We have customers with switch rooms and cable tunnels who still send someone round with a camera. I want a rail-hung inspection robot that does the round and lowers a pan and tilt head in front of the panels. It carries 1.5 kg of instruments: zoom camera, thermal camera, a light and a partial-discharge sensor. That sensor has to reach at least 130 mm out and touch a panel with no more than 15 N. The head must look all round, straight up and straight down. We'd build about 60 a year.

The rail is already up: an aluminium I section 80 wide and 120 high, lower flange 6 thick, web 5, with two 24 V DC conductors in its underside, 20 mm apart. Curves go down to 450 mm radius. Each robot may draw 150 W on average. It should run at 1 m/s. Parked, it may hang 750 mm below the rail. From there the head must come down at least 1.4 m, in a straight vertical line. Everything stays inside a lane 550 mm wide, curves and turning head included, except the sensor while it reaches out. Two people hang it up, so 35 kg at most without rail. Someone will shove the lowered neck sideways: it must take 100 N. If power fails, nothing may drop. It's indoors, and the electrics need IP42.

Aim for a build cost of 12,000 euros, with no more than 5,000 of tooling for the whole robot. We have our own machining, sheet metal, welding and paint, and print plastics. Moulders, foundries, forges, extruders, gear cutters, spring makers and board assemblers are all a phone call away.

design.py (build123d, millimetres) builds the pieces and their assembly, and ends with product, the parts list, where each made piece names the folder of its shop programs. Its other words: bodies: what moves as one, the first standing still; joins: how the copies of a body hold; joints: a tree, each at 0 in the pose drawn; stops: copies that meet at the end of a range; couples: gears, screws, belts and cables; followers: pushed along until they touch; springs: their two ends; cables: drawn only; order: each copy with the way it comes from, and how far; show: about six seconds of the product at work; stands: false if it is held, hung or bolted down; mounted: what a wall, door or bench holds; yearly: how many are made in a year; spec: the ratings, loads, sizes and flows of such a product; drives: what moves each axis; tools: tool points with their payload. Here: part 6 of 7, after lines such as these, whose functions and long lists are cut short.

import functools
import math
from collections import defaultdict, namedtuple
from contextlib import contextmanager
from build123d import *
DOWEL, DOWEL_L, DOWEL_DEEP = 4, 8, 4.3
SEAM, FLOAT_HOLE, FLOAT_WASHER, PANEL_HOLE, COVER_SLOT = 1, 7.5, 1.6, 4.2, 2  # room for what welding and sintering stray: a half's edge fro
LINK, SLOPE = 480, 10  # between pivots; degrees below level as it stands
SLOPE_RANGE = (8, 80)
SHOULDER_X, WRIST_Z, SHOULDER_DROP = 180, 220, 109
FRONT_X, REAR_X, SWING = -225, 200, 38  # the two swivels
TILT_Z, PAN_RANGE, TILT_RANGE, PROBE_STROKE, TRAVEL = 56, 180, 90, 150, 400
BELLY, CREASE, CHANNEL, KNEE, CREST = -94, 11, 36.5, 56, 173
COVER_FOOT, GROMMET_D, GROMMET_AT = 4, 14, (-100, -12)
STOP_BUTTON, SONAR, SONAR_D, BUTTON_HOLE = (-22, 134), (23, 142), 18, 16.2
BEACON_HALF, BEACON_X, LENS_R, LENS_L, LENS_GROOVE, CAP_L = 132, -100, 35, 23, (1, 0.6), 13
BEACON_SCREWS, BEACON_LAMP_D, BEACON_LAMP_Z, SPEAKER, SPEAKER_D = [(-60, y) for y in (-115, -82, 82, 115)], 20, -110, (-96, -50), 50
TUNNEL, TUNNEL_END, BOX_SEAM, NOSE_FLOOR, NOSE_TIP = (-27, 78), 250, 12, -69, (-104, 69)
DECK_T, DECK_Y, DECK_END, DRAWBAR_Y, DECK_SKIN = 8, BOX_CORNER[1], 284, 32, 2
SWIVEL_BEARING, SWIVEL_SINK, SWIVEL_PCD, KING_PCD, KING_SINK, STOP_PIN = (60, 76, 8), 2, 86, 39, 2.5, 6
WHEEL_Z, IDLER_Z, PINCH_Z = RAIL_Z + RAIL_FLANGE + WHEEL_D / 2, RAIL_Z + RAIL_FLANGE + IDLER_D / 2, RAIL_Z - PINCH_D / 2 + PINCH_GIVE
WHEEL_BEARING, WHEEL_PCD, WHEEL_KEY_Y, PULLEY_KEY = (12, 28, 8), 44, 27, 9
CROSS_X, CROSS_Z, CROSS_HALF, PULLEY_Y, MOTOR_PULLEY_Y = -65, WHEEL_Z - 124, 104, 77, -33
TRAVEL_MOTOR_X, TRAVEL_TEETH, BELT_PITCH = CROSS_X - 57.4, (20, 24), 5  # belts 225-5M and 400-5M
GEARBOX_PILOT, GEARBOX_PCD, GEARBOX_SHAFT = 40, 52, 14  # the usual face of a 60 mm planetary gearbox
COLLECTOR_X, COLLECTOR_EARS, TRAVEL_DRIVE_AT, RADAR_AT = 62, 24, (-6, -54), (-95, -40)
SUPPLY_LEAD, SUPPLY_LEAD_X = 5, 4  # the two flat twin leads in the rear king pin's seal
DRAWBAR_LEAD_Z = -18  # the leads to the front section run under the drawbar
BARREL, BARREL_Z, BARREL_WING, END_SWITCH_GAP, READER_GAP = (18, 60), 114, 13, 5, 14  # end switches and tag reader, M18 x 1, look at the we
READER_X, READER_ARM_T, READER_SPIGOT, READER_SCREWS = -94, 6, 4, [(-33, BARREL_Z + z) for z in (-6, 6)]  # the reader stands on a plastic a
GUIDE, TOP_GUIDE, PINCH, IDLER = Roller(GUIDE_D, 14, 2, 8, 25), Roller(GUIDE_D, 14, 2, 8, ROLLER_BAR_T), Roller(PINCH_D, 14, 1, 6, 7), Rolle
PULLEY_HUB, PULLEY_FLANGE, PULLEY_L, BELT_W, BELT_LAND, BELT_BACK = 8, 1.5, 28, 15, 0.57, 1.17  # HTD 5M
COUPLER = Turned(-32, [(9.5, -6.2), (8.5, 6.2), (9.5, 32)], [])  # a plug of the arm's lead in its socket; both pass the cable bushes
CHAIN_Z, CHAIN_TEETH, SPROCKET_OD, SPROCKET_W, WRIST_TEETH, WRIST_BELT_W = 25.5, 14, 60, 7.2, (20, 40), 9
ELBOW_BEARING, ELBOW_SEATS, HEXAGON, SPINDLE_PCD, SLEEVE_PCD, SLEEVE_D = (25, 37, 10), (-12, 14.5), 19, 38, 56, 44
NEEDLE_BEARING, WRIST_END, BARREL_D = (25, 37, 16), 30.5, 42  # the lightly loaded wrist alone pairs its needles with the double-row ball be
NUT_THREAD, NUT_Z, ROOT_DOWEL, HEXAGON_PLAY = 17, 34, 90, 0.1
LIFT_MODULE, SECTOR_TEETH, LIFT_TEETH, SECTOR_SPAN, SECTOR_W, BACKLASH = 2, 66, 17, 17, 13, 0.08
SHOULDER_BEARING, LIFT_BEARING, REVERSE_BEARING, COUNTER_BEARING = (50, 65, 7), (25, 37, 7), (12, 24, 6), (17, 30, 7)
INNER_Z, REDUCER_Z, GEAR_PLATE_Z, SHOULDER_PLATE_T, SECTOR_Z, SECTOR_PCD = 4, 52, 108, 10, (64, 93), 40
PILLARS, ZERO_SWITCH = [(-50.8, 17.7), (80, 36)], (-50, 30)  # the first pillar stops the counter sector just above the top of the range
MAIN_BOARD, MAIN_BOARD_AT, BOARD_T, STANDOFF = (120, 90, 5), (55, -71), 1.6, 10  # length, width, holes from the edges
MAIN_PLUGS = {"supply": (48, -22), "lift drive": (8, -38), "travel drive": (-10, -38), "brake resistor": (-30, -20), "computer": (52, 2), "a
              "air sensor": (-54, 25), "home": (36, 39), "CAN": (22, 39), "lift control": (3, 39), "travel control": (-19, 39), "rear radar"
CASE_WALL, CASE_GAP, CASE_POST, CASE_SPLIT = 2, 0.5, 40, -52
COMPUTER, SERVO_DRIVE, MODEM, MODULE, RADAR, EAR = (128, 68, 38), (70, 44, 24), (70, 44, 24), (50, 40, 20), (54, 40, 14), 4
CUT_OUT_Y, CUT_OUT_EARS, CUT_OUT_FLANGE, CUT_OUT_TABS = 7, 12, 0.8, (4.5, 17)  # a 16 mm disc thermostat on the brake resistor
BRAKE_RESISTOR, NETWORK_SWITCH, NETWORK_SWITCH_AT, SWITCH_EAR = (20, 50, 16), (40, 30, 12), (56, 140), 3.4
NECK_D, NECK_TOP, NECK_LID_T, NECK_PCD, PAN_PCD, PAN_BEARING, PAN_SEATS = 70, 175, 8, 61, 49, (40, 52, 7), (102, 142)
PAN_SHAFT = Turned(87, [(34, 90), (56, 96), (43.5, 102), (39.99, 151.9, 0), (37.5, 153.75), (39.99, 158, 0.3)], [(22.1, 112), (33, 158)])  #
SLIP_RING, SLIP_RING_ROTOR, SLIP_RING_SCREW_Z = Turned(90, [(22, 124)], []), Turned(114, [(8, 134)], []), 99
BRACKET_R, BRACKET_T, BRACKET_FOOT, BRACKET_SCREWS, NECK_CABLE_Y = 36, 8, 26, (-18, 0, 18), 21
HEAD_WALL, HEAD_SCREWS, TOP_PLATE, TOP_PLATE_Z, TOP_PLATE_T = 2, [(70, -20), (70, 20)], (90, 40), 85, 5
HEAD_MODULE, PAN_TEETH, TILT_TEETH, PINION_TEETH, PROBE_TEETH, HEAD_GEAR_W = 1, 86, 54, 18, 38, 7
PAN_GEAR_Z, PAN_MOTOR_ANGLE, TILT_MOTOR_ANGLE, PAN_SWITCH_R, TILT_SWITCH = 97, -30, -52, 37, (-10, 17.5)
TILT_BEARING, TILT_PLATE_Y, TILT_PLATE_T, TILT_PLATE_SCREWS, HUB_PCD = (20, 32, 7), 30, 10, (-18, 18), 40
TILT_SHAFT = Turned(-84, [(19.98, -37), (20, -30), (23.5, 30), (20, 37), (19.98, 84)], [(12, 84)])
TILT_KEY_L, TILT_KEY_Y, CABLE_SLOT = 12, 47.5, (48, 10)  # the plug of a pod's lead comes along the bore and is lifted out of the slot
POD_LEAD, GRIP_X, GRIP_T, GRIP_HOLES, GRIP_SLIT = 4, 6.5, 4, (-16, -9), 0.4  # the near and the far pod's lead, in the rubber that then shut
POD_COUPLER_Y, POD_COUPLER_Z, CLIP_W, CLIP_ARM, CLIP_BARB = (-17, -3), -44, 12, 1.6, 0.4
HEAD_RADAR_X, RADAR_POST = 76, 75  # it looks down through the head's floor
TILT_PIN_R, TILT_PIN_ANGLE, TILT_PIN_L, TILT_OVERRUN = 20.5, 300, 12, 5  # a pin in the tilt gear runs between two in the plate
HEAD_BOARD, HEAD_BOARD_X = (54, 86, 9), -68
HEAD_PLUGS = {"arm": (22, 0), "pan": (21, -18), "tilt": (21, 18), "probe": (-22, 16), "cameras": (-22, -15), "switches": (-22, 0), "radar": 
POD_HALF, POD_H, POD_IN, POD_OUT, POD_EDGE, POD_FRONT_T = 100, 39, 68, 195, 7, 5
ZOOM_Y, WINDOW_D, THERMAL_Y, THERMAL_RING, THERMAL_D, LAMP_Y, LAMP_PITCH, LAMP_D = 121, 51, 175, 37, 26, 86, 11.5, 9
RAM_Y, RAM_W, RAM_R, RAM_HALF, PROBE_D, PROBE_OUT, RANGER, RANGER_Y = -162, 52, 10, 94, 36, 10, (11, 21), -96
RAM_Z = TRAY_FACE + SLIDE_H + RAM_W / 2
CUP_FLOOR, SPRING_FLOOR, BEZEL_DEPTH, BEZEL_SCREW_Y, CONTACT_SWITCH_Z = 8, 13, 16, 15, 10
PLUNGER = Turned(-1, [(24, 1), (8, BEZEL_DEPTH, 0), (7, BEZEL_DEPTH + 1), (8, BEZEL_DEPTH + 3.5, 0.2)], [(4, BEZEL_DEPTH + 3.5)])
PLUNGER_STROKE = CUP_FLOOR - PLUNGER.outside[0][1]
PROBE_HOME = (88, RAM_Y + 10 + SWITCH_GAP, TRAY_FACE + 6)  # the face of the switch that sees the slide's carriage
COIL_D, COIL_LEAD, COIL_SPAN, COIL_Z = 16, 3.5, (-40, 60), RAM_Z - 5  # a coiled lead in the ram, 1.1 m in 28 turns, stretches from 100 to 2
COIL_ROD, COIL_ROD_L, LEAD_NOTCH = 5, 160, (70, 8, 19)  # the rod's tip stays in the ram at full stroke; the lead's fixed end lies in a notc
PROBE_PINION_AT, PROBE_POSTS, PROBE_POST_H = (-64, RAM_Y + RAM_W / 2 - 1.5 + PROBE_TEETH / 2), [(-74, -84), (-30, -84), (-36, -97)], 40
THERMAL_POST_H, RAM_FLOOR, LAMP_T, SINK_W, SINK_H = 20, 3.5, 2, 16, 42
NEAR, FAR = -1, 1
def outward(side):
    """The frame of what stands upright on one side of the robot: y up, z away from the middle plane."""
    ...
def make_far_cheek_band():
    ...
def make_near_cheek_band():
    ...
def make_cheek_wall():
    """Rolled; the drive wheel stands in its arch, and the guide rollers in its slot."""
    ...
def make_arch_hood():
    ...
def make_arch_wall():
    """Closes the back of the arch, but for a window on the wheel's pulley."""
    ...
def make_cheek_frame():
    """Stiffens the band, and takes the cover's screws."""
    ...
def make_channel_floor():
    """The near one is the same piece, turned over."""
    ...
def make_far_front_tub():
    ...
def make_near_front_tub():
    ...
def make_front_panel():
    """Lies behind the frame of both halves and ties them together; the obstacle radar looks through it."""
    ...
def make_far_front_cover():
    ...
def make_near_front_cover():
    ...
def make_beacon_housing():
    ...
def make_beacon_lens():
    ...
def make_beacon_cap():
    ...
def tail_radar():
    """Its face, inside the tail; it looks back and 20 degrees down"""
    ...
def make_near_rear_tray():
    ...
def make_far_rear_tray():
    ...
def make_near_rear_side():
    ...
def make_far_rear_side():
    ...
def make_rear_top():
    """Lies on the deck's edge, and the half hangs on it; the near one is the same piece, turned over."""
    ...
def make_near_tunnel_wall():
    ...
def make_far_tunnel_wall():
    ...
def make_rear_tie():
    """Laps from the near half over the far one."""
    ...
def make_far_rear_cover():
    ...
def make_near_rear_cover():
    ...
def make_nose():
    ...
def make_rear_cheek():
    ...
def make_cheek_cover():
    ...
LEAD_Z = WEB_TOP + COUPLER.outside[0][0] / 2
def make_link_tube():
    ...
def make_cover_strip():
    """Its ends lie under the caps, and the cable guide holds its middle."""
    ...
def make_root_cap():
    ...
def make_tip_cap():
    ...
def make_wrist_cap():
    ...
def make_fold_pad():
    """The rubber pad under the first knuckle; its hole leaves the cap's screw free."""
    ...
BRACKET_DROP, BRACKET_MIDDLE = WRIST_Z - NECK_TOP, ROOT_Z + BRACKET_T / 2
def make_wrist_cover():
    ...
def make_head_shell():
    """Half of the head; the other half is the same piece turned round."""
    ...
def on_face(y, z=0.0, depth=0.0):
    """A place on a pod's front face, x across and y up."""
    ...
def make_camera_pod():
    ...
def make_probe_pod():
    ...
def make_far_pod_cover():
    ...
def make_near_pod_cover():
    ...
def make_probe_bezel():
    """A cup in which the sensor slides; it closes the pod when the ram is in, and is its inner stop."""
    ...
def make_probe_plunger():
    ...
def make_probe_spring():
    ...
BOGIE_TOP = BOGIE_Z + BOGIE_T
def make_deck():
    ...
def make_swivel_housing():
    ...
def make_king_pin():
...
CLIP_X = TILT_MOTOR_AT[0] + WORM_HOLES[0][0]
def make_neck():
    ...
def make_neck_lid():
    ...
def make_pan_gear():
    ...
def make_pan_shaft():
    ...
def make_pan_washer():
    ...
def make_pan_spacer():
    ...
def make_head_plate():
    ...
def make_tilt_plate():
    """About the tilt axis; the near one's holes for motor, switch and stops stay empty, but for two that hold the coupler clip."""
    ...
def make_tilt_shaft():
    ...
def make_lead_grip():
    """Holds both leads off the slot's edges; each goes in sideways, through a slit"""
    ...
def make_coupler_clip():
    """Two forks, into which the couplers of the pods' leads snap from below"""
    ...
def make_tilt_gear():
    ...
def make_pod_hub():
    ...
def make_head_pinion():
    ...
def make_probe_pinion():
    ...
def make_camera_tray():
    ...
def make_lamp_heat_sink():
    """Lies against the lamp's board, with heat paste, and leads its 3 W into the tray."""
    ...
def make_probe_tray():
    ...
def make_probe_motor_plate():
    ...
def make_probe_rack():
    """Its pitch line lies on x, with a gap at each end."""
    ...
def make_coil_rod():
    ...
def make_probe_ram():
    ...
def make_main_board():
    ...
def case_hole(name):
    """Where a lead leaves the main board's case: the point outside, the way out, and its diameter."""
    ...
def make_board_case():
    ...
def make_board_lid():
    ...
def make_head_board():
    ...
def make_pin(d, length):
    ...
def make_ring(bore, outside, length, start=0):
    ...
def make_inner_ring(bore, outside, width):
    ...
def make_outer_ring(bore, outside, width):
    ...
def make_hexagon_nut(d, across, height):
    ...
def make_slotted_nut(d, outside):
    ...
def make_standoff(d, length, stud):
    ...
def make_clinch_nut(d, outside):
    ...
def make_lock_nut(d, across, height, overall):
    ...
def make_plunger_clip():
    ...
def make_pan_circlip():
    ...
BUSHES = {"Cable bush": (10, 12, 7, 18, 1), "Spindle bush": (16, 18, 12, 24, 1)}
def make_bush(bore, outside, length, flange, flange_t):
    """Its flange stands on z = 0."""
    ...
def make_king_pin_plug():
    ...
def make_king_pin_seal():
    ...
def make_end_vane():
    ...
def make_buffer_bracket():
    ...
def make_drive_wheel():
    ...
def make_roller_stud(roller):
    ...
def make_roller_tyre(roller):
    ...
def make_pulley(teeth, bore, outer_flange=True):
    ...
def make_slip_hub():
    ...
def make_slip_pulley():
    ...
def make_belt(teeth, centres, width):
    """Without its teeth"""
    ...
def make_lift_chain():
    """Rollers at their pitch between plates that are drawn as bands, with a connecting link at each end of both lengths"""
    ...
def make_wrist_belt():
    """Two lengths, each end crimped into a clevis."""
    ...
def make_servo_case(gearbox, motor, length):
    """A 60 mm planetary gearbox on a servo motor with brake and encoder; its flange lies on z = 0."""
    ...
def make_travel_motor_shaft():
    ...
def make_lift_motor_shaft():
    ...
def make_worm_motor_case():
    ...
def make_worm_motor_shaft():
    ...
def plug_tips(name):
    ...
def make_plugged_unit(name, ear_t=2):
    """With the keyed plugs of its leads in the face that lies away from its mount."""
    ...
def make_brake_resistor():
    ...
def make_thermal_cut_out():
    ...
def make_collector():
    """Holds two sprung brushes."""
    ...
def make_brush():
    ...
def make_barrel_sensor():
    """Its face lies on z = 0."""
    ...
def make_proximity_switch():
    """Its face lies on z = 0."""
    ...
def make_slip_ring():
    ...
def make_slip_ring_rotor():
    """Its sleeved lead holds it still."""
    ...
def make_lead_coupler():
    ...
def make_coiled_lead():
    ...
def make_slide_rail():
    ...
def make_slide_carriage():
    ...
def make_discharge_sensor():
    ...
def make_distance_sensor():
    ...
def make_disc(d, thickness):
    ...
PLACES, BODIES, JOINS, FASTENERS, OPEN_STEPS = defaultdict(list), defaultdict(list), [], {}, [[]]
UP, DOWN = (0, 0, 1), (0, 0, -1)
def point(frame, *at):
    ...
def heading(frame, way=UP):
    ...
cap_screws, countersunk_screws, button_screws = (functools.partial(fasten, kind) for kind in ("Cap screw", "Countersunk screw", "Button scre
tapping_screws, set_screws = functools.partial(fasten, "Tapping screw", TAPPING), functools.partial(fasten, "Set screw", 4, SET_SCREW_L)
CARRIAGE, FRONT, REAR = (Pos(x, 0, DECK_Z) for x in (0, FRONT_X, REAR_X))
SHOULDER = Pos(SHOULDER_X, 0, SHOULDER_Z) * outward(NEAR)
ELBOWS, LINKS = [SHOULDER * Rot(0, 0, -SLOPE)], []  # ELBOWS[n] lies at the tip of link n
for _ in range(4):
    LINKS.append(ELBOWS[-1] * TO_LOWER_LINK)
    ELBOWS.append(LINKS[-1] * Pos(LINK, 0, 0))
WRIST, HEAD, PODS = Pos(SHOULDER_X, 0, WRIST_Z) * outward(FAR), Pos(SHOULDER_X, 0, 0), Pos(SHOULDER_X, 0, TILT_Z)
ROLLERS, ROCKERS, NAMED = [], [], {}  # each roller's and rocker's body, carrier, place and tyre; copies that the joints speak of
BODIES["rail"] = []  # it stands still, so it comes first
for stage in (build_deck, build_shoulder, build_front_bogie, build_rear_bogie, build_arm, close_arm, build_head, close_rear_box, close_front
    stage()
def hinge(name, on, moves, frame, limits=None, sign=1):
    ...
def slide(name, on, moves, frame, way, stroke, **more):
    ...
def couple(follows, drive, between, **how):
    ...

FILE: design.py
hinge("lift pinion", "chassis", "lift pinion", SHOULDER * Pos(*LIFT_AT, REDUCER_Z))
hinge("reverse pinion", "chassis", "reverse pinion", SHOULDER * Pos(*REVERSE_AT, REDUCER_Z))
hinge("counter shaft", "link 1", "counter shaft", LINKS[0])
couple("lift pinion", "shoulder", ("Lift pinion-1", "Arm sector-1"), ratio=-SECTOR_TEETH / LIFT_TEETH)
couple("reverse pinion", "lift pinion", ("Reverse pinion-1", "Lift pinion-1"), ratio=-1)
couple("counter shaft", "reverse pinion", ("Counter sector-1", "Reverse pinion-1"), ratio=2 * LIFT_TEETH / SECTOR_TEETH)  # counted against link 1, which turns the other way
for n in range(1, 5):
    anchor, joint = f"anchor {n}" if n > 1 else "counter shaft", f"elbow {n}" if n < 4 else "wrist"
    if n > 1:
        hinge(anchor, f"link {n}", anchor, LINKS[n - 1])
        couple(anchor, f"elbow {n - 1}", (NAMED["anchor", n], NAMED["spindle", n - 1]), ratio=1)
    hinge(joint, f"link {n}", f"link {n + 1}" if n < 4 else "wrist", ELBOWS[n], [(slope - SLOPE) * (2 if n < 4 else 1) for slope in SLOPE_RANGE])
    couple(joint, anchor, (NAMED["sleeve", n], NAMED["anchor", n]), belt=NAMED["loop", n], ratio=1 if n < 4 else WRIST_TEETH[0] / WRIST_TEETH[1])

hinge("pan", "wrist", "head", HEAD * Pos(0, 0, PAN_SEATS[0]), (-PAN_RANGE, PAN_RANGE))
hinge("tilt", "head", "pods", PODS * outward(FAR), (-TILT_RANGE, TILT_RANGE))
slide("probe", "pods", "ram", PODS * Pos(0, RAM_Y, RAM_Z), (-1, 0, 0), PROBE_STROKE)
slide("plunger", "ram", "plunger", PODS * on_face(RAM_Y, RAM_Z), DOWN, PLUNGER_STROKE)
hinge("pan pinion", "head", "pan pinion", HEAD * PAN_MOTOR)
hinge("tilt pinion", "head", "tilt pinion", PODS * outward(FAR) * Pos(*TILT_MOTOR_AT, TILT_PLATE_Y))
hinge("probe pinion", "pods", "probe pinion", PODS * Pos(*PROBE_PINION_AT, 0))
couple("pan pinion", "pan", (NAMED["pan pinion"], "Pan gear-1"), ratio=PAN_TEETH / PINION_TEETH)
couple("tilt pinion", "tilt", (NAMED["tilt pinion"], "Tilt gear-1"), ratio=-TILT_TEETH / PINION_TEETH)
couple("probe pinion", "probe", ("Probe pinion-1", "Probe rack-1"), ratio=-360 / (math.pi * HEAD_MODULE * PROBE_TEETH))
slide("stop button", "front bogie", "stop button", NAMED["stop button"], DOWN, 4, holds_by=["Stop button head-1", "Stop button-1"])

DRIVES = [
    {"joint": "travel", "by": ["Travel motor-1", "Travel motor shaft-1"], "rated": 120, "peak": 250, "speed": 1000, "brake": True},
    {"joint": "shoulder", "by": ["Lift motor-1", "Lift motor shaft-1"], "rated": 184, "peak": 290, "speed": 18, "brake": True},
    {"joint": "pan", "by": ["Pan worm motor-1", "Pan worm motor shaft-1"], "rated": 2.15, "peak": 4.3, "speed": 38},
    {"joint": "tilt", "by": ["Slow worm motor-1", "Slow worm motor shaft-1"], "rated": 2.7, "peak": 5.4, "speed": 20},
    {"joint": "probe", "by": ["Slow worm motor-2", "Slow worm motor shaft-2"], "rated": 47, "peak": 94, "speed": 20},
]
STOPS = [
    {"joint": "travel", "at": 0, "between": [NAMED["near wheel"], "End buffer-1"]},
    {"joint": "travel", "at": TRAVEL, "between": ["Idler tyre-1", "End buffer-3"]},
    {"joint": "probe", "at": 0, "between": ["Probe bezel-1", "Probe pod-1"]},
    {"joint": "probe", "at": PROBE_STROKE, "between": ["Probe ram-1", "Probe pod-1"]},
    {"joint": "plunger", "at": 0, "between": ["Plunger clip-1", "Probe bezel-1"]},
    {"joint": "plunger", "at": PLUNGER_STROKE, "between": ["Probe plunger-1", "Probe bezel-1"]},
    *[{"joint": f"{end} swivel", "at": at, "between": [NAMED[f"{end} bogie", "pin"], NAMED[f"{end} bogie"]]} for end in ("front", "rear") for at in (-SWING, SWING)],
]


# ================================================================ Cables
#
# 24 V, 30 A fuse   conductor bars - two 25 A collectors - supply leads (4 mm2) - the modem's 30 A line filter - XT60 on the main board; 18 A rated, 32 A for a second, if both drives ran at once
#   travel, 15 A    XT30 (30 A peak) and 2.5 mm2 to the travel drive: 9 A rated, 19 A peak; each drive feeds its motor and reads its encoder
#   lift, 10 A      XT30 and 2.5 mm2 to the lift drive: 6 A rated, 9.5 A peak
#   braking, 4 A    both drives stay on this rail, and above 31 V a chopper burns up to 205 W in the brake resistor, in pulses. The cut-out on the resistor
#                   lies in its lead and stays open once it has passed 85 C; the controller reads the chopper's drain, and halts if that stays low
#   always on, 3 A  computer, modem, air sensor, rear radar, shoulder home switch; by the front cable and junction box: stop button, front radar, RFID reader,
#                   two ultrasonic sensors, two beacon lamps and the loudspeaker
#   arm, 3 A        stop relay - arm lead - slip ring - head board; 2.3 A at most, on two contacts a pole
# Stop button       each of its two contacts feeds one safe-torque-off input of both drives. The first also feeds both spring brakes, through the relay
#                   whose coil the second feeds: either contact alone cuts the torque and closes the brakes. The controller reads both, and the brakes' supply
# Travel            each end switch goes straight to a limit input of the travel drive, which brakes and blocks that way. The shoulder's home switch goes to its
#                   speed input: 1 m/s with the arm folded, else standstill. A radar looks each way along the rail, and the rail's tags correct the encoder's count
# Lift              the radar in the head stops it 0.3 m over whatever is below; weight lowers the arm, and the drive's torque that way is limited to a tenth
# Head board        three H-bridges (0.64 A) for pan, tilt and probe with their encoders and home switches; the probe's contact switch, which blocks its outward drive;
#                   the lamp and the radar; 12 V 1 A for cameras, Ethernet switch, discharge sensor and the probe's switches; 3.3 V for its controller and the distance sensor
# CAN, 250 kbit/s   main board - head board, 120 ohm on each; stubs under 0.6 m to drives, computer and radars
# Ethernet          modem - computer - two pairs of the arm lead - slip ring - switch in the camera pod - zoom camera and thermal core; it passes neither board
# Arm lead          power, CAN and Ethernet in five lengths, one a joint, which meet at the coupler under each link's cover strip
# Pod leads         one for each pod, of 12 and 8 cores, through the tilt shaft to a coupler in the head
# Each lead is tied to the plate or post beside its plug; the ties are not drawn, and a flat twin lead has its thickness

CABLES = []


def cable(d, *legs):
    """Each leg: body, frame, and its points; a point of six numbers also gives the direction there."""
    stations = [(body, frame, p) for body, frame, *points in legs for p in points]
    places = [Vector(*point(frame, *p[:3])) for _, frame, p in stations]
    ways = [(b - a).normalized() for a, b in zip(places, places[1:])]
    through = []
    for (body, frame, p), at, before, after in zip(stations, places, ways[:1] + ways, ways + ways[-1:]):
        way = Vector(*heading(frame, p[3:])) if p[3:] else before + after
        through.append([body, list(at), [round(v, 3) for v in way.normalized()]])
    CABLES.append({"d": d, "finish": "black rubber", "through": through})


def main_plug(name, way):
    x, y = MAIN_PLUGS[name]
    return (MAIN_BOARD_AT[0] + x, MAIN_BOARD_AT[1] - y, -DECK_T - STANDOFF - BOARD_T - 8, 0, 0, way)


def head_plug(name, way):
    x, y = HEAD_PLUGS[name]
    return (HEAD_BOARD_X + x, -y, TOP_PLATE_Z - STANDOFF - BOARD_T - 6, 0, 0, way)


def plug(name, number, way, copy=1):
    """The leg that ends on a plug of a boxed unit; way: 1 out of it, -1 into it."""
    body = next(body for body, members in BODIES.items() if f"{name}-{copy}" in members)
    return (body, PLACES[name][copy - 1], (*plug_tips(name)[number], 0, 0, way))


computer, modem, lift_drive, junction, network = (functools.partial(plug, name) for name in ("Computer", "Power-line modem", "Servo drive", "Sensor junction box", "Ethernet switch"))
travel_drive = functools.partial(lift_drive, copy=2)


def on_chassis(*points):
    return ("chassis", CARRIAGE, *points)


def in_front(*points):
    return ("front bogie", FRONT, *points)


def in_head(*points):
    return ("head", HEAD, *points)


def main_lead(name, inside, outside, *legs):
    """From its plug on the main board by the points inside, through its hole in the case, and on."""
    at, way, d = case_hole(name)
    through = [(*(Vector(at) + Vector(way) * by), *way) for by in (-CASE_WALL, 0)]
    cable(d, on_chassis(main_plug(name, -1), *inside, *through, *outside), *legs)


def under_drawbar(y, short):
    """From the nose to so far short of the front swivel's axis. The lead is tied to the drawbar, and goes on in a free loop that takes the swing."""
    return [(x, y, DRAWBAR_LEAD_Z, -1, 0, 0) for x in (NOSE_TIP[0] + 6, FRONT_X + short)]


def radar_socket(body, place):
    return (body, place, (0, -RADAR[1] / 2, RADAR[2] / 2, 0, 1, 0))


def barrel_tail(name, copy=1):
    return ("front bogie", PLACES[name][copy - 1], (0, 0, BARREL[1], 0, 0, -1))


for end in (-1, 1):  # supply
    z = -41 - 3 * end
    cable(SUPPLY_LEAD, ("rear bogie", REAR, (end * (COLLECTOR_X - 15), 0, 31, -end, 0, 0), (end * 20, 0, 31, -end, 0, 0), *[(end * SUPPLY_LEAD_X, 0, height, 0, 0, -1) for height in (15, -8)]),
          on_chassis((REAR_X - 16, -20, z - 6), (150, -30, z - 4), (120, -19, z, -1, 0, 0), (14, -19, z, -1, 0, 0), (-14, -20, -60, -1, 0, 0)), modem(3, -1))
main_lead("supply", [(80, -50, -53, -1, 0, 0)], [(-26, -42, -60)], modem(2, -1))
main_lead("lift drive", [(54, -42, -48)], [(26, -10, -60)], lift_drive(3, -1))
main_lead("lift control", [(54, -88, -52)], [(40, -10, -58)], lift_drive(2, -1))
cable(5, lift_drive(0, 1), on_chassis((74, -1, -60), (110, 24, -54), (168, 34, -46), (182, 68, -34), (207, 86, -31, 1, 0, -0.5)))  # lift motor and brake
cable(4, lift_drive(1, 1), on_chassis((54, 2, -58), (104, 16, -48), (172, 26, -50), (184, 60, -42), (180, 96, -32), (207, 118, -31, 1, 0, -0.5)))  # lift encoder
main_lead("brake resistor", [], [(18, 8, -54), (2, 34, -51)], plug("Brake resistor", 0, -1))
for side in (-1, 1):  # one core of that lead goes on from the plug through the cut-out, and back
    x = CUT_OUT_TABS[0] * side
    cable(2.5, plug("Brake resistor", 0, 1), ("chassis", PLACES["Thermal cut-out"][0], (x, -12, CUT_OUT_TABS[1] + 11, 0, 1, 0), (x, 0, CUT_OUT_TABS[1], 0, 0, -1)))
main_lead("computer", [(94, -58, -48)], [(88, 6, -62), (92, 38, -69)], computer(2, -1))
main_lead("CAN", [(77, -92, -50)], [(86, 10, -65), (106, 38, -69)], computer(1, -1))
main_lead("modem", [], [(-6, -10, -54), (-60, -12, -58)], modem(0, -1))
cable(3, modem(1, 1), on_chassis((-48, -8, -56), (10, 24, -62), (64, 45, -69)), computer(3, -1))  # modem to computer
main_lead("air sensor", [(12, -80, -46)], [(6, 0, -56), (-44, 16, -54)], plug("Air sensor", 0, -1))
main_lead("home", [(82, -100, -48)], [(84, -134, -58), (112, -142, -72), (SHOULDER_X + ZERO_SWITCH[0], -132, ZERO_SWITCH[1] - SHOULDER_DROP, 0, 1, 0)])
main_lead("rear radar", [(28, -98, -54, 1, 1, 0), (92, -46, -56)], [(168, -38, -66), (206, -38, -86), (258, -40, -120)], radar_socket("chassis", CARRIAGE * tail_radar()))
main_lead("travel drive", [(26, -40, -46)], [(-36, -8, -54), (-66, 9, -42), *under_drawbar(9, 24)], in_front((-15, 32, -20, -0.3, 1, 0), (0, 54, -29, 1, 0, -0.7), (18, 32, -40, 0, -1, 0)), travel_drive(3, -1))
main_lead("travel control", [(26, -84, -52)], [(-50, -30, -54), (-66, 2, -42), *under_drawbar(2, 14)], in_front((-28, 30, -20, -0.3, 1, 0), (-15, 52, -29, 1, 0, -0.7), (2, 30, -40, 0, -1, 0)), travel_drive(2, -1))
main_lead("front", [(10, -52, -52)], [(-6, -4, -52), (-48, -5, -48), *under_drawbar(-6, 34)], in_front((-22, -44, -16, -0.6, -1, 0), (-26, -72, -13, 0.3, -1, 0), (-4, -94, -29, 1, 0, -0.8), (14, -68, -42, 0, 1, 0)), junction(8, -1))
cable(3, travel_drive(4, 1), in_front((-36, 28, -40), (-30, 12, -24), (10, -60, -22), (40, -92, 6), (42, -92, 96)), barrel_tail("End switch", 1))
cable(3, travel_drive(5, 1), in_front((4, 56, -42), (40, 92, 6), (42, 92, 96)), barrel_tail("End switch", 2))
cable(5, travel_drive(1, 1), in_front((-26, 50, -66), (-54, 92, -76), (TRAVEL_MOTOR_X + 8, 106, -72, -1, 0, 0)))  # travel motor and brake
cable(4, travel_drive(0, 1), in_front((-40, 50, -74), (-62, 122, -82), (TRAVEL_MOTOR_X + 8, 138, -72, -1, 0, 0)))  # travel encoder
for number, x, last, end in ((1, -2, (-14, 108, -50), (STOP_BUTTON[0] + 4.4, STOP_BUTTON[1] - 6.6, BELLY + 33)), (2, 14, (20, 120, -42), (*SONAR, BELLY + 40))):  # stop button and far sensor
    cable(3, junction(number, 1), in_front((x, -72, -76, 0, 0, -1), (x, -60, -87, 0, 1, 0), (x, 70, -82), last, (*end, 0, 0, -1)))
cable(3, junction(5, 1), in_front((16, -100, -48), (20, -126, -40), (SONAR[0], -SONAR[1], BELLY + 40, 0, 0, -1)))
cable(3, junction(7, 1), in_front((-16, -84, -50), (-60, -92, -70), (-110, -95, -52), (-142, RADAR_AT[0], -38, -1, 0, 0)))
cable(3, junction(6, 1), in_front((-26, -74, -32), (-40, -58, -10), (-68, -50, 12, -0.3, 0, 1), (-74, -58, 50), (READER_X + 4, -97, 98)), barrel_tail("RFID reader"))
for side, x, number in ((NEAR, -1.7, 3), (FAR, 1.7, 4)):
    cable(3, junction(number, 1), in_front((-30, -80, -62), (-56, -50, -78), (-86, -14, -79), (BEACON_X + x, GROMMET_AT[1] + 1.2, BELLY, 0, 0, -1), (BEACON_X + x, GROMMET_AT[1] + 14 * side, -104),
                                           (BEACON_X, 84 * side, -101), (BEACON_X, (BEACON_HALF - 18) * side, BEACON_LAMP_Z, 0, side, 0)))
cable(3, junction(0, 1), in_front((-34, -76, -74), (-56, -52, -84), (-86, -19, -80), (BEACON_X, GROMMET_AT[1] - 1.8, BELLY, 0, 0, -1), (SPEAKER[0], SPEAKER[1] + 13, -111, 0, -1, 0)))

ARM_LEAD, ARM_FORK = case_hole("arm")[2], (106, -136, -72, 0.4, -0.1, -1)  # its Ethernet pairs join it at the fork, and leave it under the slip ring
LEAD_BEND = 3 * ARM_LEAD
cable(3, computer(0, 1), on_chassis((120, 38, -69), (102, -6, -66), (104, -60, -66), (102, -118, -65), ARM_FORK))
main_lead("arm", [], [ARM_FORK])
from_above = on_chassis(ARM_FORK, (128, -139, -106), (SHOULDER_X - 17, -141, -SHOULDER_DROP, 1, 0, 0), (SHOULDER_X, -124, -SHOULDER_DROP, 0, 1, 0))
for n, frame in enumerate(LINKS, 1):
    cable(ARM_LEAD, from_above, (f"link {n}", frame, (0, 0, 10, 0, 0, 1), (0, 0, 39, 0, 0, 1), (LEAD_BEND, 0, 39 + LEAD_BEND, 1, 0, 0), (LINK / 2 + COUPLER.start, 0, LEAD_Z, 1, 0, 0)))
    from_above = (f"link {n}", frame, (LINK / 2 - COUPLER.start, 0, LEAD_Z, 1, 0, 0), (LINK - LEAD_BEND, 0, 40 + LEAD_BEND, 1, 0, 0), (LINK, 0, 40, 0, 0, -1))
cable(ARM_LEAD, from_above, ("wrist", WRIST, (0, 0, 17, 0, 0, 1), (0, -LEAD_BEND, 17 + LEAD_BEND, 0, -1, 0), (0, -BRACKET_DROP - 5, NECK_CABLE_Y + 0.4, 0, -1, -0.38)), ("wrist", HEAD, (0, 13, PAN_SHAFT.outside[-1][1], 0, -0.8, -1), (0, 0, SLIP_RING_ROTOR.outside[0][1], 0, 0, -1)))
cable(4, in_head((-4, 0, SLIP_RING.start, 0, 0, -1), (-16, 4, 74), (-32, 8, 54), head_plug("arm", 1)))
cable(3, in_head(head_plug("pan", -1), (-34, 16, 56), (-12, 12, 71), (10, 10, 71), (28, 12, 54), (54, 20, 52), (70, 46, 60), (58, 60, 71), (45, 46.5, 72.5, 0, -1, 0)))
cable(3, in_head(head_plug("tilt", -1), (-34, -25, 57), (-12, -25, 71), (10, -25, 71), (30, -20, 48), (62, 4, 29), (50.3, 17.5, 27.6, -1, 0, 0)))
cable(3, in_head(head_plug("switches", -1), (-70, 4, 52), (-44, 4, 56), (-PAN_SWITCH_R, 0, PAN_GEAR_Z - 27, 0, 0, 1)))
cable(3, in_head(head_plug("switches", -1), (-66, 10, 48), (-24, 12, 72), (-TILT_SWITCH[0], 20, TILT_Z + TILT_SWITCH[1], 0, 1, 0)))
cable(3, in_head(head_plug("radar", -1), (-62, 50, 22), (-20, 50, 8), (22, 44, 8), (40, 12, 10)), radar_socket("head", HEAD * HEAD_RADAR))


def in_pods(*points):
    return ("pods", PODS, *points)


def pod_socket(y):
    return (CLIP_X - COUPLER.start, y, TILT_Z + POD_COUPLER_Z, -1, 0, 0)


PROBE_FORK, CAMERA_FORK = ((0, (2 - TILT_SHAFT.start) * side, 0, 0, side, 0) for side in (NEAR, FAR))
cable(POD_LEAD, in_head(head_plug("probe", -1), (-84, -36, 44), (-56, -47, 26), (26, -47, 14, 1, 0, 0), (44, -32, 12, 0, 1, 0), pod_socket(POD_COUPLER_Y[0])))
cable(3, in_head(head_plug("cameras", -1), (-92, -10, 40), (-62, -52, 22), (28, -53, 12, 1, 0, 0), (50, -26, 12, 0, 1, 0), pod_socket(POD_COUPLER_Y[1])))
cable(3, in_head((3, 0, SLIP_RING.start, 0, 0, -1), (19, -2, 66), (28, -3, 46), (44, -3, 25, 0, 0, -1), pod_socket(POD_COUPLER_Y[1])))  # Ethernet
for side, y, hole, fork in zip((NEAR, FAR), POD_COUPLER_Y, GRIP_HOLES, (PROBE_FORK, CAMERA_FORK)):  # a free bow of 130, of which a tilt of 90 degrees needs 105
    low = TILT_Z + POD_COUPLER_Z
    cable(POD_LEAD, in_head((CLIP_X + COUPLER.start, y, low, -1, 0, 0), (-60, y, low, -1, 0, 0), (-78, y, low + 18, 0, 0, 1)),
          in_pods((-GRIP_X - GRIP_T, hole, 0, 1, 0, 0), (3.5, hole + 14 * side, 0, 0, side, 0), fork))
cable(3, in_pods(CAMERA_FORK, (30, 112, 8), (56, 128, 4)), network(1, -1))  # Ethernet
cable(3, in_pods(CAMERA_FORK, (16, 110, 4), (38, 126, 4)), network(0, -1))
cable(3, network(2, 1), in_pods((34, 140, 4), (-4, ZOOM_Y, 0, -1, 0, 0)))  # each camera's lead carries 12 V beside its two pairs
cable(3, network(3, 1), in_pods((52, 154, 4), (-44, THERMAL_Y, 0, -1, 0, 0)))
cable(3, in_pods(CAMERA_FORK, (-14, 93, 6), (-40, 88, 14), (POD_FRONT_T + LAMP_T - POD_HALF, LAMP_Y, 14, -1, 0, 0)))
cable(3, in_pods(PROBE_FORK, (22, -102, 10), (8.5, PROBE_PINION_AT[1], 22, -1, 0, 0)))
cable(3, in_pods(PROBE_FORK, (-18, -104, -8), (-56, -104, -18), (-POD_HALF + 14, RANGER_Y, RAM_Z - 6, -1, 0, 0)))
cable(3, in_pods(PROBE_FORK, (20, -100, -12), (72, -106, -26), (PROBE_HOME[0], PROBE_HOME[1] + 25, PROBE_HOME[2], 0, -1, 0)))

COIL_ENDS = [(x, RAM_Y, COIL_Z + (COIL_D - COIL_LEAD) / 2, -1, 0, 0) for x in COIL_SPAN]  # its rear tail is tied to the rod, its front one in the ram
cable(COIL_LEAD, in_pods(PROBE_FORK, (24, -104, 2), (68, -114, 12), (84, RAM_Y + RAM_W / 2, sum(LEAD_NOTCH[1:]) / 2, 0, -1, 0), COIL_ENDS[1]))
cable(3, ("ram", PODS, COIL_ENDS[0], (-56, RAM_Y - 12, RAM_Z + 4, -1, 0, 0)), ("plunger", PODS, *[(depth - POD_HALF, RAM_Y, RAM_Z, -1, 0, 0) for depth in (PLUNGER.inside[0][1], PLUNGER.start)]))
cable(3, ("ram", PODS, COIL_ENDS[0], (CUP_FLOOR + 25 - POD_HALF, RAM_Y, RAM_Z + CONTACT_SWITCH_Z, -1, 0, 0)))


def copies(name, piece):
    return [place * piece for place in PLACES[name]]


if __name__ == "__main__":
    assembly = Compound(children=[
        *copies("Deck", make_deck()),  # Deck
        *copies("Swivel housing", make_swivel_housing()),  # Swivel housing
        *copies("King pin", make_king_pin()),  # King pin
        *copies("Swivel spacer", make_swivel_spacer()),  # Swivel spacer
        *copies("Main board", make_main_board()),  # Main board
        *copies("Nose", make_nose()),  # Nose
        *copies("Shoulder sleeve", make_shoulder_sleeve()),  # Shoulder sleeve
        *copies("Inner shoulder plate", make_inner_shoulder_plate()),  # Inner shoulder plate
        *copies("Reducer plate", make_reducer_plate()),  # Reducer plate
        *copies("Counter shaft", make_counter_shaft()),  # Counter shaft
        *copies("Arm sector", make_arm_sector()),  # Arm sector
        *copies("Lift pinion", make_lift_pinion()),  # Lift pinion
        *copies("Reverse pinion", make_reverse_pinion()),  # Reverse pinion
        *copies("Counter sector", make_counter_sector()),  # Counter sector
        *copies("Counter spacer", make_counter_spacer()),  # Counter spacer
        *copies("Pillar", make_pillar()),  # Pillar
        *copies("Gear plate", make_gear_plate()),  # Gear plate
        *copies("Front bogie plate", make_front_bogie_plate()),  # Front bogie plate
        *copies("Drive upright", make_drive_upright()),  # Drive upright
        *copies("Wheel housing", make_wheel_housing()),  # Wheel housing
        *copies("Wheel shaft", make_wheel_shaft()),  # Wheel shaft
        *copies("Roller bar", make_roller_bar()),  # Roller bar
        *copies("Cross shaft", make_cross_shaft()),  # Cross shaft
        *copies("Hanger", make_hanger()),  # Hanger
        *copies("Motor plate", make_motor_plate()),  # Motor plate
        *copies("Rear bogie plate", make_rear_bogie_plate()),  # Rear bogie plate
        *copies("Roller post", make_roller_post()),  # Roller post
        *copies("Idler upright", make_idler_upright()),  # Idler upright
        *copies("Link tube", make_link_tube()),  # Link tube
        *copies("Cable guide", make_cable_guide()),  # Cable guide
        *copies("Root plate", make_root_plate()),  # Root plate
        *copies("Tip plate", make_tip_plate()),  # Tip plate
        *copies("Elbow spindle", make_elbow_spindle()),  # Elbow spindle
        *copies("Anchor sprocket", make_anchor_sprocket()),  # Anchor sprocket
        *copies("Elbow sleeve", make_elbow_sleeve()),  # Elbow sleeve
        *copies("Thrust collar", make_thrust_collar()),  # Thrust collar
        *copies("Bearing spacer", make_bearing_spacer()),  # Bearing spacer
        *copies("Wrist spindle", make_wrist_spindle()),  # Wrist spindle
        *copies("Anchor pulley", make_anchor_pulley()),  # Anchor pulley
        *copies("Belt washer", make_belt_washer()),  # Belt washer
        *copies("Wrist sleeve", make_wrist_sleeve()),  # Wrist sleeve
        *copies("Tip cap", make_tip_cap()),  # Tip cap
        *copies("Root cap", make_root_cap()),  # Root cap
        *copies("Fold pad", make_fold_pad()),  # Fold pad
        *copies("Wrist cap", make_wrist_cap()),  # Wrist cap
        *copies("Tilt shaft", make_tilt_shaft()),  # Tilt shaft
        *copies("Tilt plate", make_tilt_plate()),  # Tilt plate
        *copies("Head plate", make_head_plate()),  # Head plate
        *copies("Head pinion", make_head_pinion()),  # Head pinion
        *copies("Neck", make_neck()),  # Neck
        *copies("Pan gear", make_pan_gear()),  # Pan gear
        *copies("Pan shaft", make_pan_shaft()),  # Pan shaft
        *copies("Pan spacer", make_pan_spacer()),  # Pan spacer
        *copies("Pan washer", make_pan_washer()),  # Pan washer
        *copies("Tilt gear", make_tilt_gear()),  # Tilt gear
        *copies("Head board", make_head_board()),  # Head board
        *copies("Probe pod", make_probe_pod()),  # Probe pod
        *copies("Probe tray", make_probe_tray()),  # Probe tray
        *copies("Probe ram", make_probe_ram()),  # Probe ram
        *copies("Probe rack", make_probe_rack()),  # Probe rack
        *copies("Probe motor plate", make_probe_motor_plate()),  # Probe motor plate
        *copies("Probe pinion", make_probe_pinion()),  # Probe pinion
        *copies("Probe bezel", make_probe_bezel()),  # Probe bezel
        *copies("Pod hub", make_pod_hub()),  # Pod hub
        *copies("Near pod cover", make_near_pod_cover()),  # Near pod cover
        *copies("Camera pod", make_camera_pod()),  # Camera pod
        *copies("Camera tray", make_camera_tray()),  # Camera tray
        *copies("Lamp heat sink", make_lamp_heat_sink()),  # Lamp heat sink
        *copies("Far pod cover", make_far_pod_cover()),  # Far pod cover
        *copies("Head shell", make_head_shell()),  # Head shell
        *copies("Wrist bracket", make_wrist_bracket()),  # Wrist bracket
        *copies("Neck lid", make_neck_lid()),  # Neck lid
        *copies("Wrist cover", make_wrist_cover()),  # Wrist cover
        *copies("Near rear tray", make_near_rear_tray()),  # Near rear tray
        *copies("Near tunnel wall", make_near_tunnel_wall()),  # Near tunnel wall
        *copies("Rear tie", make_rear_tie()),  # Rear tie
        *copies("Near rear side", make_near_rear_side()),  # Near rear side
        *copies("Rear top", make_rear_top()),  # Rear top
        *copies("Far rear tray", make_far_rear_tray()),  # Far rear tray
        *copies("Far tunnel wall", make_far_tunnel_wall()),  # Far tunnel wall
        *copies("Far rear side", make_far_rear_side()),  # Far rear side
        *copies("Near rear cover", make_near_rear_cover()),  # Near rear cover
        *copies("Rear cheek", make_rear_cheek()),  # Rear cheek
        *copies("Cheek cover", make_cheek_cover()),  # Cheek cover
        *copies("Far rear cover", make_far_rear_cover()),  # Far rear cover
        *copies("Near cheek band", make_near_cheek_band()),  # Near cheek band
        *copies("Channel floor", make_channel_floor()),  # Channel floor
        *copies("Cheek wall", make_cheek_wall()),  # Cheek wall
        *copies("Arch hood", make_arch_hood()),  # Arch hood
        *copies("Arch wall", make_arch_wall()),  # Arch wall
        *copies("Cheek frame", make_cheek_frame()),  # Cheek frame
        *copies("Near front tub", make_near_front_tub()),  # Near front tub
        *copies("Front panel", make_front_panel()),  # Front panel
        *copies("Far cheek band", make_far_cheek_band()),  # Far cheek band
        *copies("Far front tub", make_far_front_tub()),  # Far front tub
        *copies("Beacon housing", make_beacon_housing()),  # Beacon housing
        *copies("Beacon lens", make_beacon_lens()),  # Beacon lens
        *copies("Beacon cap", make_beacon_cap()),  # Beacon cap
        *copies("Near front cover", make_near_front_cover()),  # Near front cover
        *copies("Far front cover", make_far_front_cover()),  # Far front cover
        *copies("Cover strip", make_cover_strip()),  # Cover strip
        *copies("Tie rod", make_tie_rod()),  # Tie rod
        *copies("Belt turnbuckle", make_belt_turnbuckle()),  # Belt turnbuckle
        *copies("Right-hand anchor", make_chain_anchor()),  # Right-hand anchor
        *copies("Left-hand anchor", make_chain_anchor()),  # Left-hand anchor
        *copies("Probe plunger", make_probe_plunger()),  # Probe plunger
        *copies("Probe spring", make_probe_spring()),  # Probe spring
        *copies("Buffer bracket", make_buffer_bracket()),  # Buffer bracket
        *copies("Pinch rocker", make_pinch_rocker()),  # Pinch rocker
        *copies("Rocker pin", make_rocker_pin()),  # Rocker pin
        *copies("Pinch spring", make_pinch_spring()),  # Pinch spring
        *copies("End vane", make_end_vane()),  # End vane
        *copies("Board case", make_board_case()),  # Board case
        *copies("Board lid", make_board_lid()),  # Board lid
        *copies("Lead grip", make_lead_grip()),  # Lead grip
        *copies("Coupler clip", make_coupler_clip()),  # Coupler clip
        *copies("Coil rod", make_coil_rod()),  # Coil rod
        *copies("Swivel bearing inner ring", make_inner_ring(*SWIVEL_BEARING)),  # Swivel bearing inner ring
        *copies("Swivel bearing outer ring", make_outer_ring(*SWIVEL_BEARING)),  # Swivel bearing outer ring
        *copies("Stop pin", make_pin(STOP_PIN, BOGIE_TOP)),  # Stop pin
        *copies("King pin seal", make_king_pin_seal()),  # King pin seal
        *copies("King pin plug", make_king_pin_plug()),  # King pin plug
        *copies("Board standoff", make_standoff(3, STANDOFF, stud=True)),  # Board standoff
        *copies("Case standoff", make_standoff(3, CASE_POST, True)),  # Case standoff
        *copies("Radar standoff", make_standoff(3, RADAR_POST, True)),  # Radar standoff
        *copies("Computer", make_plugged_unit("Computer")),  # Computer
        *copies("Servo drive", make_plugged_unit("Servo drive")),  # Servo drive
        *copies("Power-line modem", make_plugged_unit("Power-line modem")),  # Power-line modem
        *copies("Air sensor", make_plugged_unit("Air sensor")),  # Air sensor
        *copies("Dowel", make_pin(DOWEL, DOWEL_L)),  # Dowel
        *copies("Elbow bearing inner ring", make_inner_ring(*ELBOW_BEARING)),  # Elbow bearing inner ring
        *copies("Elbow bearing outer ring", make_outer_ring(*ELBOW_BEARING)),  # Elbow bearing outer ring
        *copies("Shoulder bearing inner ring", make_inner_ring(*SHOULDER_BEARING)),  # Shoulder bearing inner ring
        *copies("Shoulder bearing outer ring", make_outer_ring(*SHOULDER_BEARING)),  # Shoulder bearing outer ring
        *copies("Pinion bearing inner ring", make_inner_ring(*REVERSE_BEARING)),  # Pinion bearing inner ring
        *copies("Pinion bearing outer ring", make_outer_ring(*REVERSE_BEARING)),  # Pinion bearing outer ring
        *copies("Lift motor", make_servo_case(gearbox=90, motor=40, length=190)),  # Lift motor
        *copies("Lift motor shaft", make_lift_motor_shaft()),  # Lift motor shaft
        *copies("Pinion washer", make_ring(6.4, 18, 1.6)),  # Pinion washer
        *copies("Counter bearing inner ring", make_inner_ring(*COUNTER_BEARING)),  # Counter bearing inner ring
        *copies("Counter bearing outer ring", make_outer_ring(*COUNTER_BEARING)),  # Counter bearing outer ring
        *copies("Home switch", make_proximity_switch()),  # Home switch
        *copies("Switch nut", make_hexagon_nut(5, 8, 2.5)),  # Switch nut
        *copies("Counter shim", make_ring(17.05, 21, 2)),  # Counter shim
        *copies("Spindle nut", make_slotted_nut(NUT_THREAD, 28)),  # Spindle nut
        *copies("Cable bush", make_bush(*BUSHES["Cable bush"])),  # Cable bush
        *copies("Wheel bearing inner ring", make_inner_ring(*WHEEL_BEARING)),  # Wheel bearing inner ring
        *copies("Wheel bearing outer ring", make_outer_ring(*WHEEL_BEARING)),  # Wheel bearing outer ring
        *copies("Key", make_key()),  # Key
        *copies("Drive wheel", make_drive_wheel()),  # Drive wheel
        *copies("Wheel washer", make_ring(5.3, 15, 1)),  # Wheel washer
        *copies("Shell washer", make_ring(4.3, 12, FLOAT_WASHER)),  # Shell washer
        *copies("Wrist washer", make_ring(17, 28, 2.5)),  # Wrist washer
        *copies("Pulley shim", make_ring(12.05, 16, 1)),  # Pulley shim
        *copies("Pulley", make_pulley(TRAVEL_TEETH[1], 12)),  # Pulley
        *copies("Slip hub", make_slip_hub()),  # Slip hub
        *copies("Slip pulley", make_slip_pulley()),  # Slip pulley
        *copies("Pinch roller stud", make_roller_stud(PINCH)),  # Pinch roller stud
        *copies("Pinch roller tyre", make_roller_tyre(PINCH)),  # Pinch roller tyre
        *copies("Rocker washer", make_ring(6.4, 12, 1.6)),  # Rocker washer
        *copies("Rocker nut", make_lock_nut(6, 10, 5.2, 7)),  # Rocker nut
        *copies("Top guide roller stud", make_roller_stud(TOP_GUIDE)),  # Top guide roller stud
        *copies("Top guide roller tyre", make_roller_tyre(TOP_GUIDE)),  # Top guide roller tyre
        *copies("Slot washer", make_ring(5.3, 10, 1)),  # Slot washer
        *copies("Travel motor", make_servo_case(gearbox=55, motor=60, length=180)),  # Travel motor
        *copies("Travel motor shaft", make_travel_motor_shaft()),  # Travel motor shaft
        *copies("Motor pulley", make_pulley(TRAVEL_TEETH[0], GEARBOX_SHAFT, outer_flange=False)),  # Motor pulley
        *copies("Motor belt", make_belt(TRAVEL_TEETH, CROSS_X - TRAVEL_MOTOR_X, BELT_W)),  # Motor belt
        *copies("Wheel belt", make_belt([TRAVEL_TEETH[1]] * 2, math.hypot(CROSS_X, WHEEL_Z - CROSS_Z), BELT_W)),  # Wheel belt
        *copies("Sensor junction box", make_plugged_unit("Sensor junction box")),  # Sensor junction box
        *copies("Reader arm", make_reader_arm()),  # Reader arm
        *copies("RFID reader", make_barrel_sensor()),  # RFID reader
        *copies("End switch", make_barrel_sensor()),  # End switch
        *copies("Guide roller stud", make_roller_stud(GUIDE)),  # Guide roller stud
        *copies("Guide roller tyre", make_roller_tyre(GUIDE)),  # Guide roller tyre
        *copies("Collector", make_collector()),  # Collector
        *copies("Collector brush", make_brush()),  # Collector brush
        *copies("Idler stud", make_roller_stud(IDLER)),  # Idler stud
        *copies("Idler tyre", make_roller_tyre(IDLER)),  # Idler tyre
        *copies("Idler nut", make_lock_nut(10, 16, 8.4, 11.4)),  # Idler nut
        *copies("Threaded insert", make_ring(3, 4, 4, -4)),  # Threaded insert
        *copies("Spindle bush", make_bush(*BUSHES["Spindle bush"])),  # Spindle bush
        *copies("Lift chain", make_lift_chain()),  # Lift chain
        *copies("Lead coupler", make_lead_coupler()),  # Lead coupler
        *copies("Coiled lead", make_coiled_lead()),  # Coiled lead
        *copies("Anchor nut", make_anchor_nut()),  # Anchor nut
        *copies("Needle bearing inner ring", make_inner_ring(*NEEDLE_BEARING)),  # Needle bearing inner ring
        *copies("Needle bearing outer ring", make_outer_ring(*NEEDLE_BEARING)),  # Needle bearing outer ring
        *copies("Lift bearing inner ring", make_inner_ring(*LIFT_BEARING)),  # Lift bearing inner ring
        *copies("Lift bearing outer ring", make_outer_ring(*LIFT_BEARING)),  # Lift bearing outer ring
        *copies("Slip ring", make_slip_ring()),  # Slip ring
        *copies("Slip ring rotor", make_slip_ring_rotor()),  # Slip ring rotor
        *copies("Tilt stop pin", make_pin(DOWEL, TILT_PIN_L)),  # Tilt stop pin
        *copies("Tilt key", make_key(20, length=TILT_KEY_L)),  # Tilt key
        *copies("Plunger clip", make_plunger_clip()),  # Plunger clip
        *copies("Contact switch", make_proximity_switch()),  # Contact switch
        *copies("Probe home switch", make_proximity_switch()),  # Probe home switch
        *copies("Ethernet switch", make_plugged_unit("Ethernet switch", SWITCH_EAR)),  # Ethernet switch
        *copies("Brake resistor", make_brake_resistor()),  # Brake resistor
        *copies("Thermal cut-out", make_thermal_cut_out()),  # Thermal cut-out
        *copies("Wrist belt", make_wrist_belt()),  # Wrist belt
        *copies("Tilt bearing inner ring", make_inner_ring(*TILT_BEARING)),  # Tilt bearing inner ring
        *copies("Tilt bearing outer ring", make_outer_ring(*TILT_BEARING)),  # Tilt bearing outer ring
        *copies("Pan worm motor", make_worm_motor_case()),  # Pan worm motor
        *copies("Pan worm motor shaft", make_worm_motor_shaft()),  # Pan worm motor shaft
        *copies("Pan bearing inner ring", make_inner_ring(*PAN_BEARING)),  # Pan bearing inner ring
        *copies("Pan bearing outer ring", make_outer_ring(*PAN_BEARING)),  # Pan bearing outer ring
        *copies("Pan circlip", make_pan_circlip()),  # Pan circlip
        *copies("Slow worm motor", make_worm_motor_case()),  # Slow worm motor
        *copies("Slow worm motor shaft", make_worm_motor_shaft()),  # Slow worm motor shaft
        *copies("Clinch nut M4", make_clinch_nut(4, 7.9)),  # Clinch nut M4
        *copies("Slide rail", make_slide_rail()),  # Slide rail
        *copies("Slide carriage", make_slide_carriage()),  # Slide carriage
        *copies("Motor standoff", make_standoff(3, PROBE_POST_H, stud=False)),  # Motor standoff
        *copies("Distance sensor", make_distance_sensor()),  # Distance sensor
        *copies("Discharge sensor", make_discharge_sensor()),  # Discharge sensor
        *copies("Zoom window", make_disc(WINDOW_D, 2)),  # Zoom window
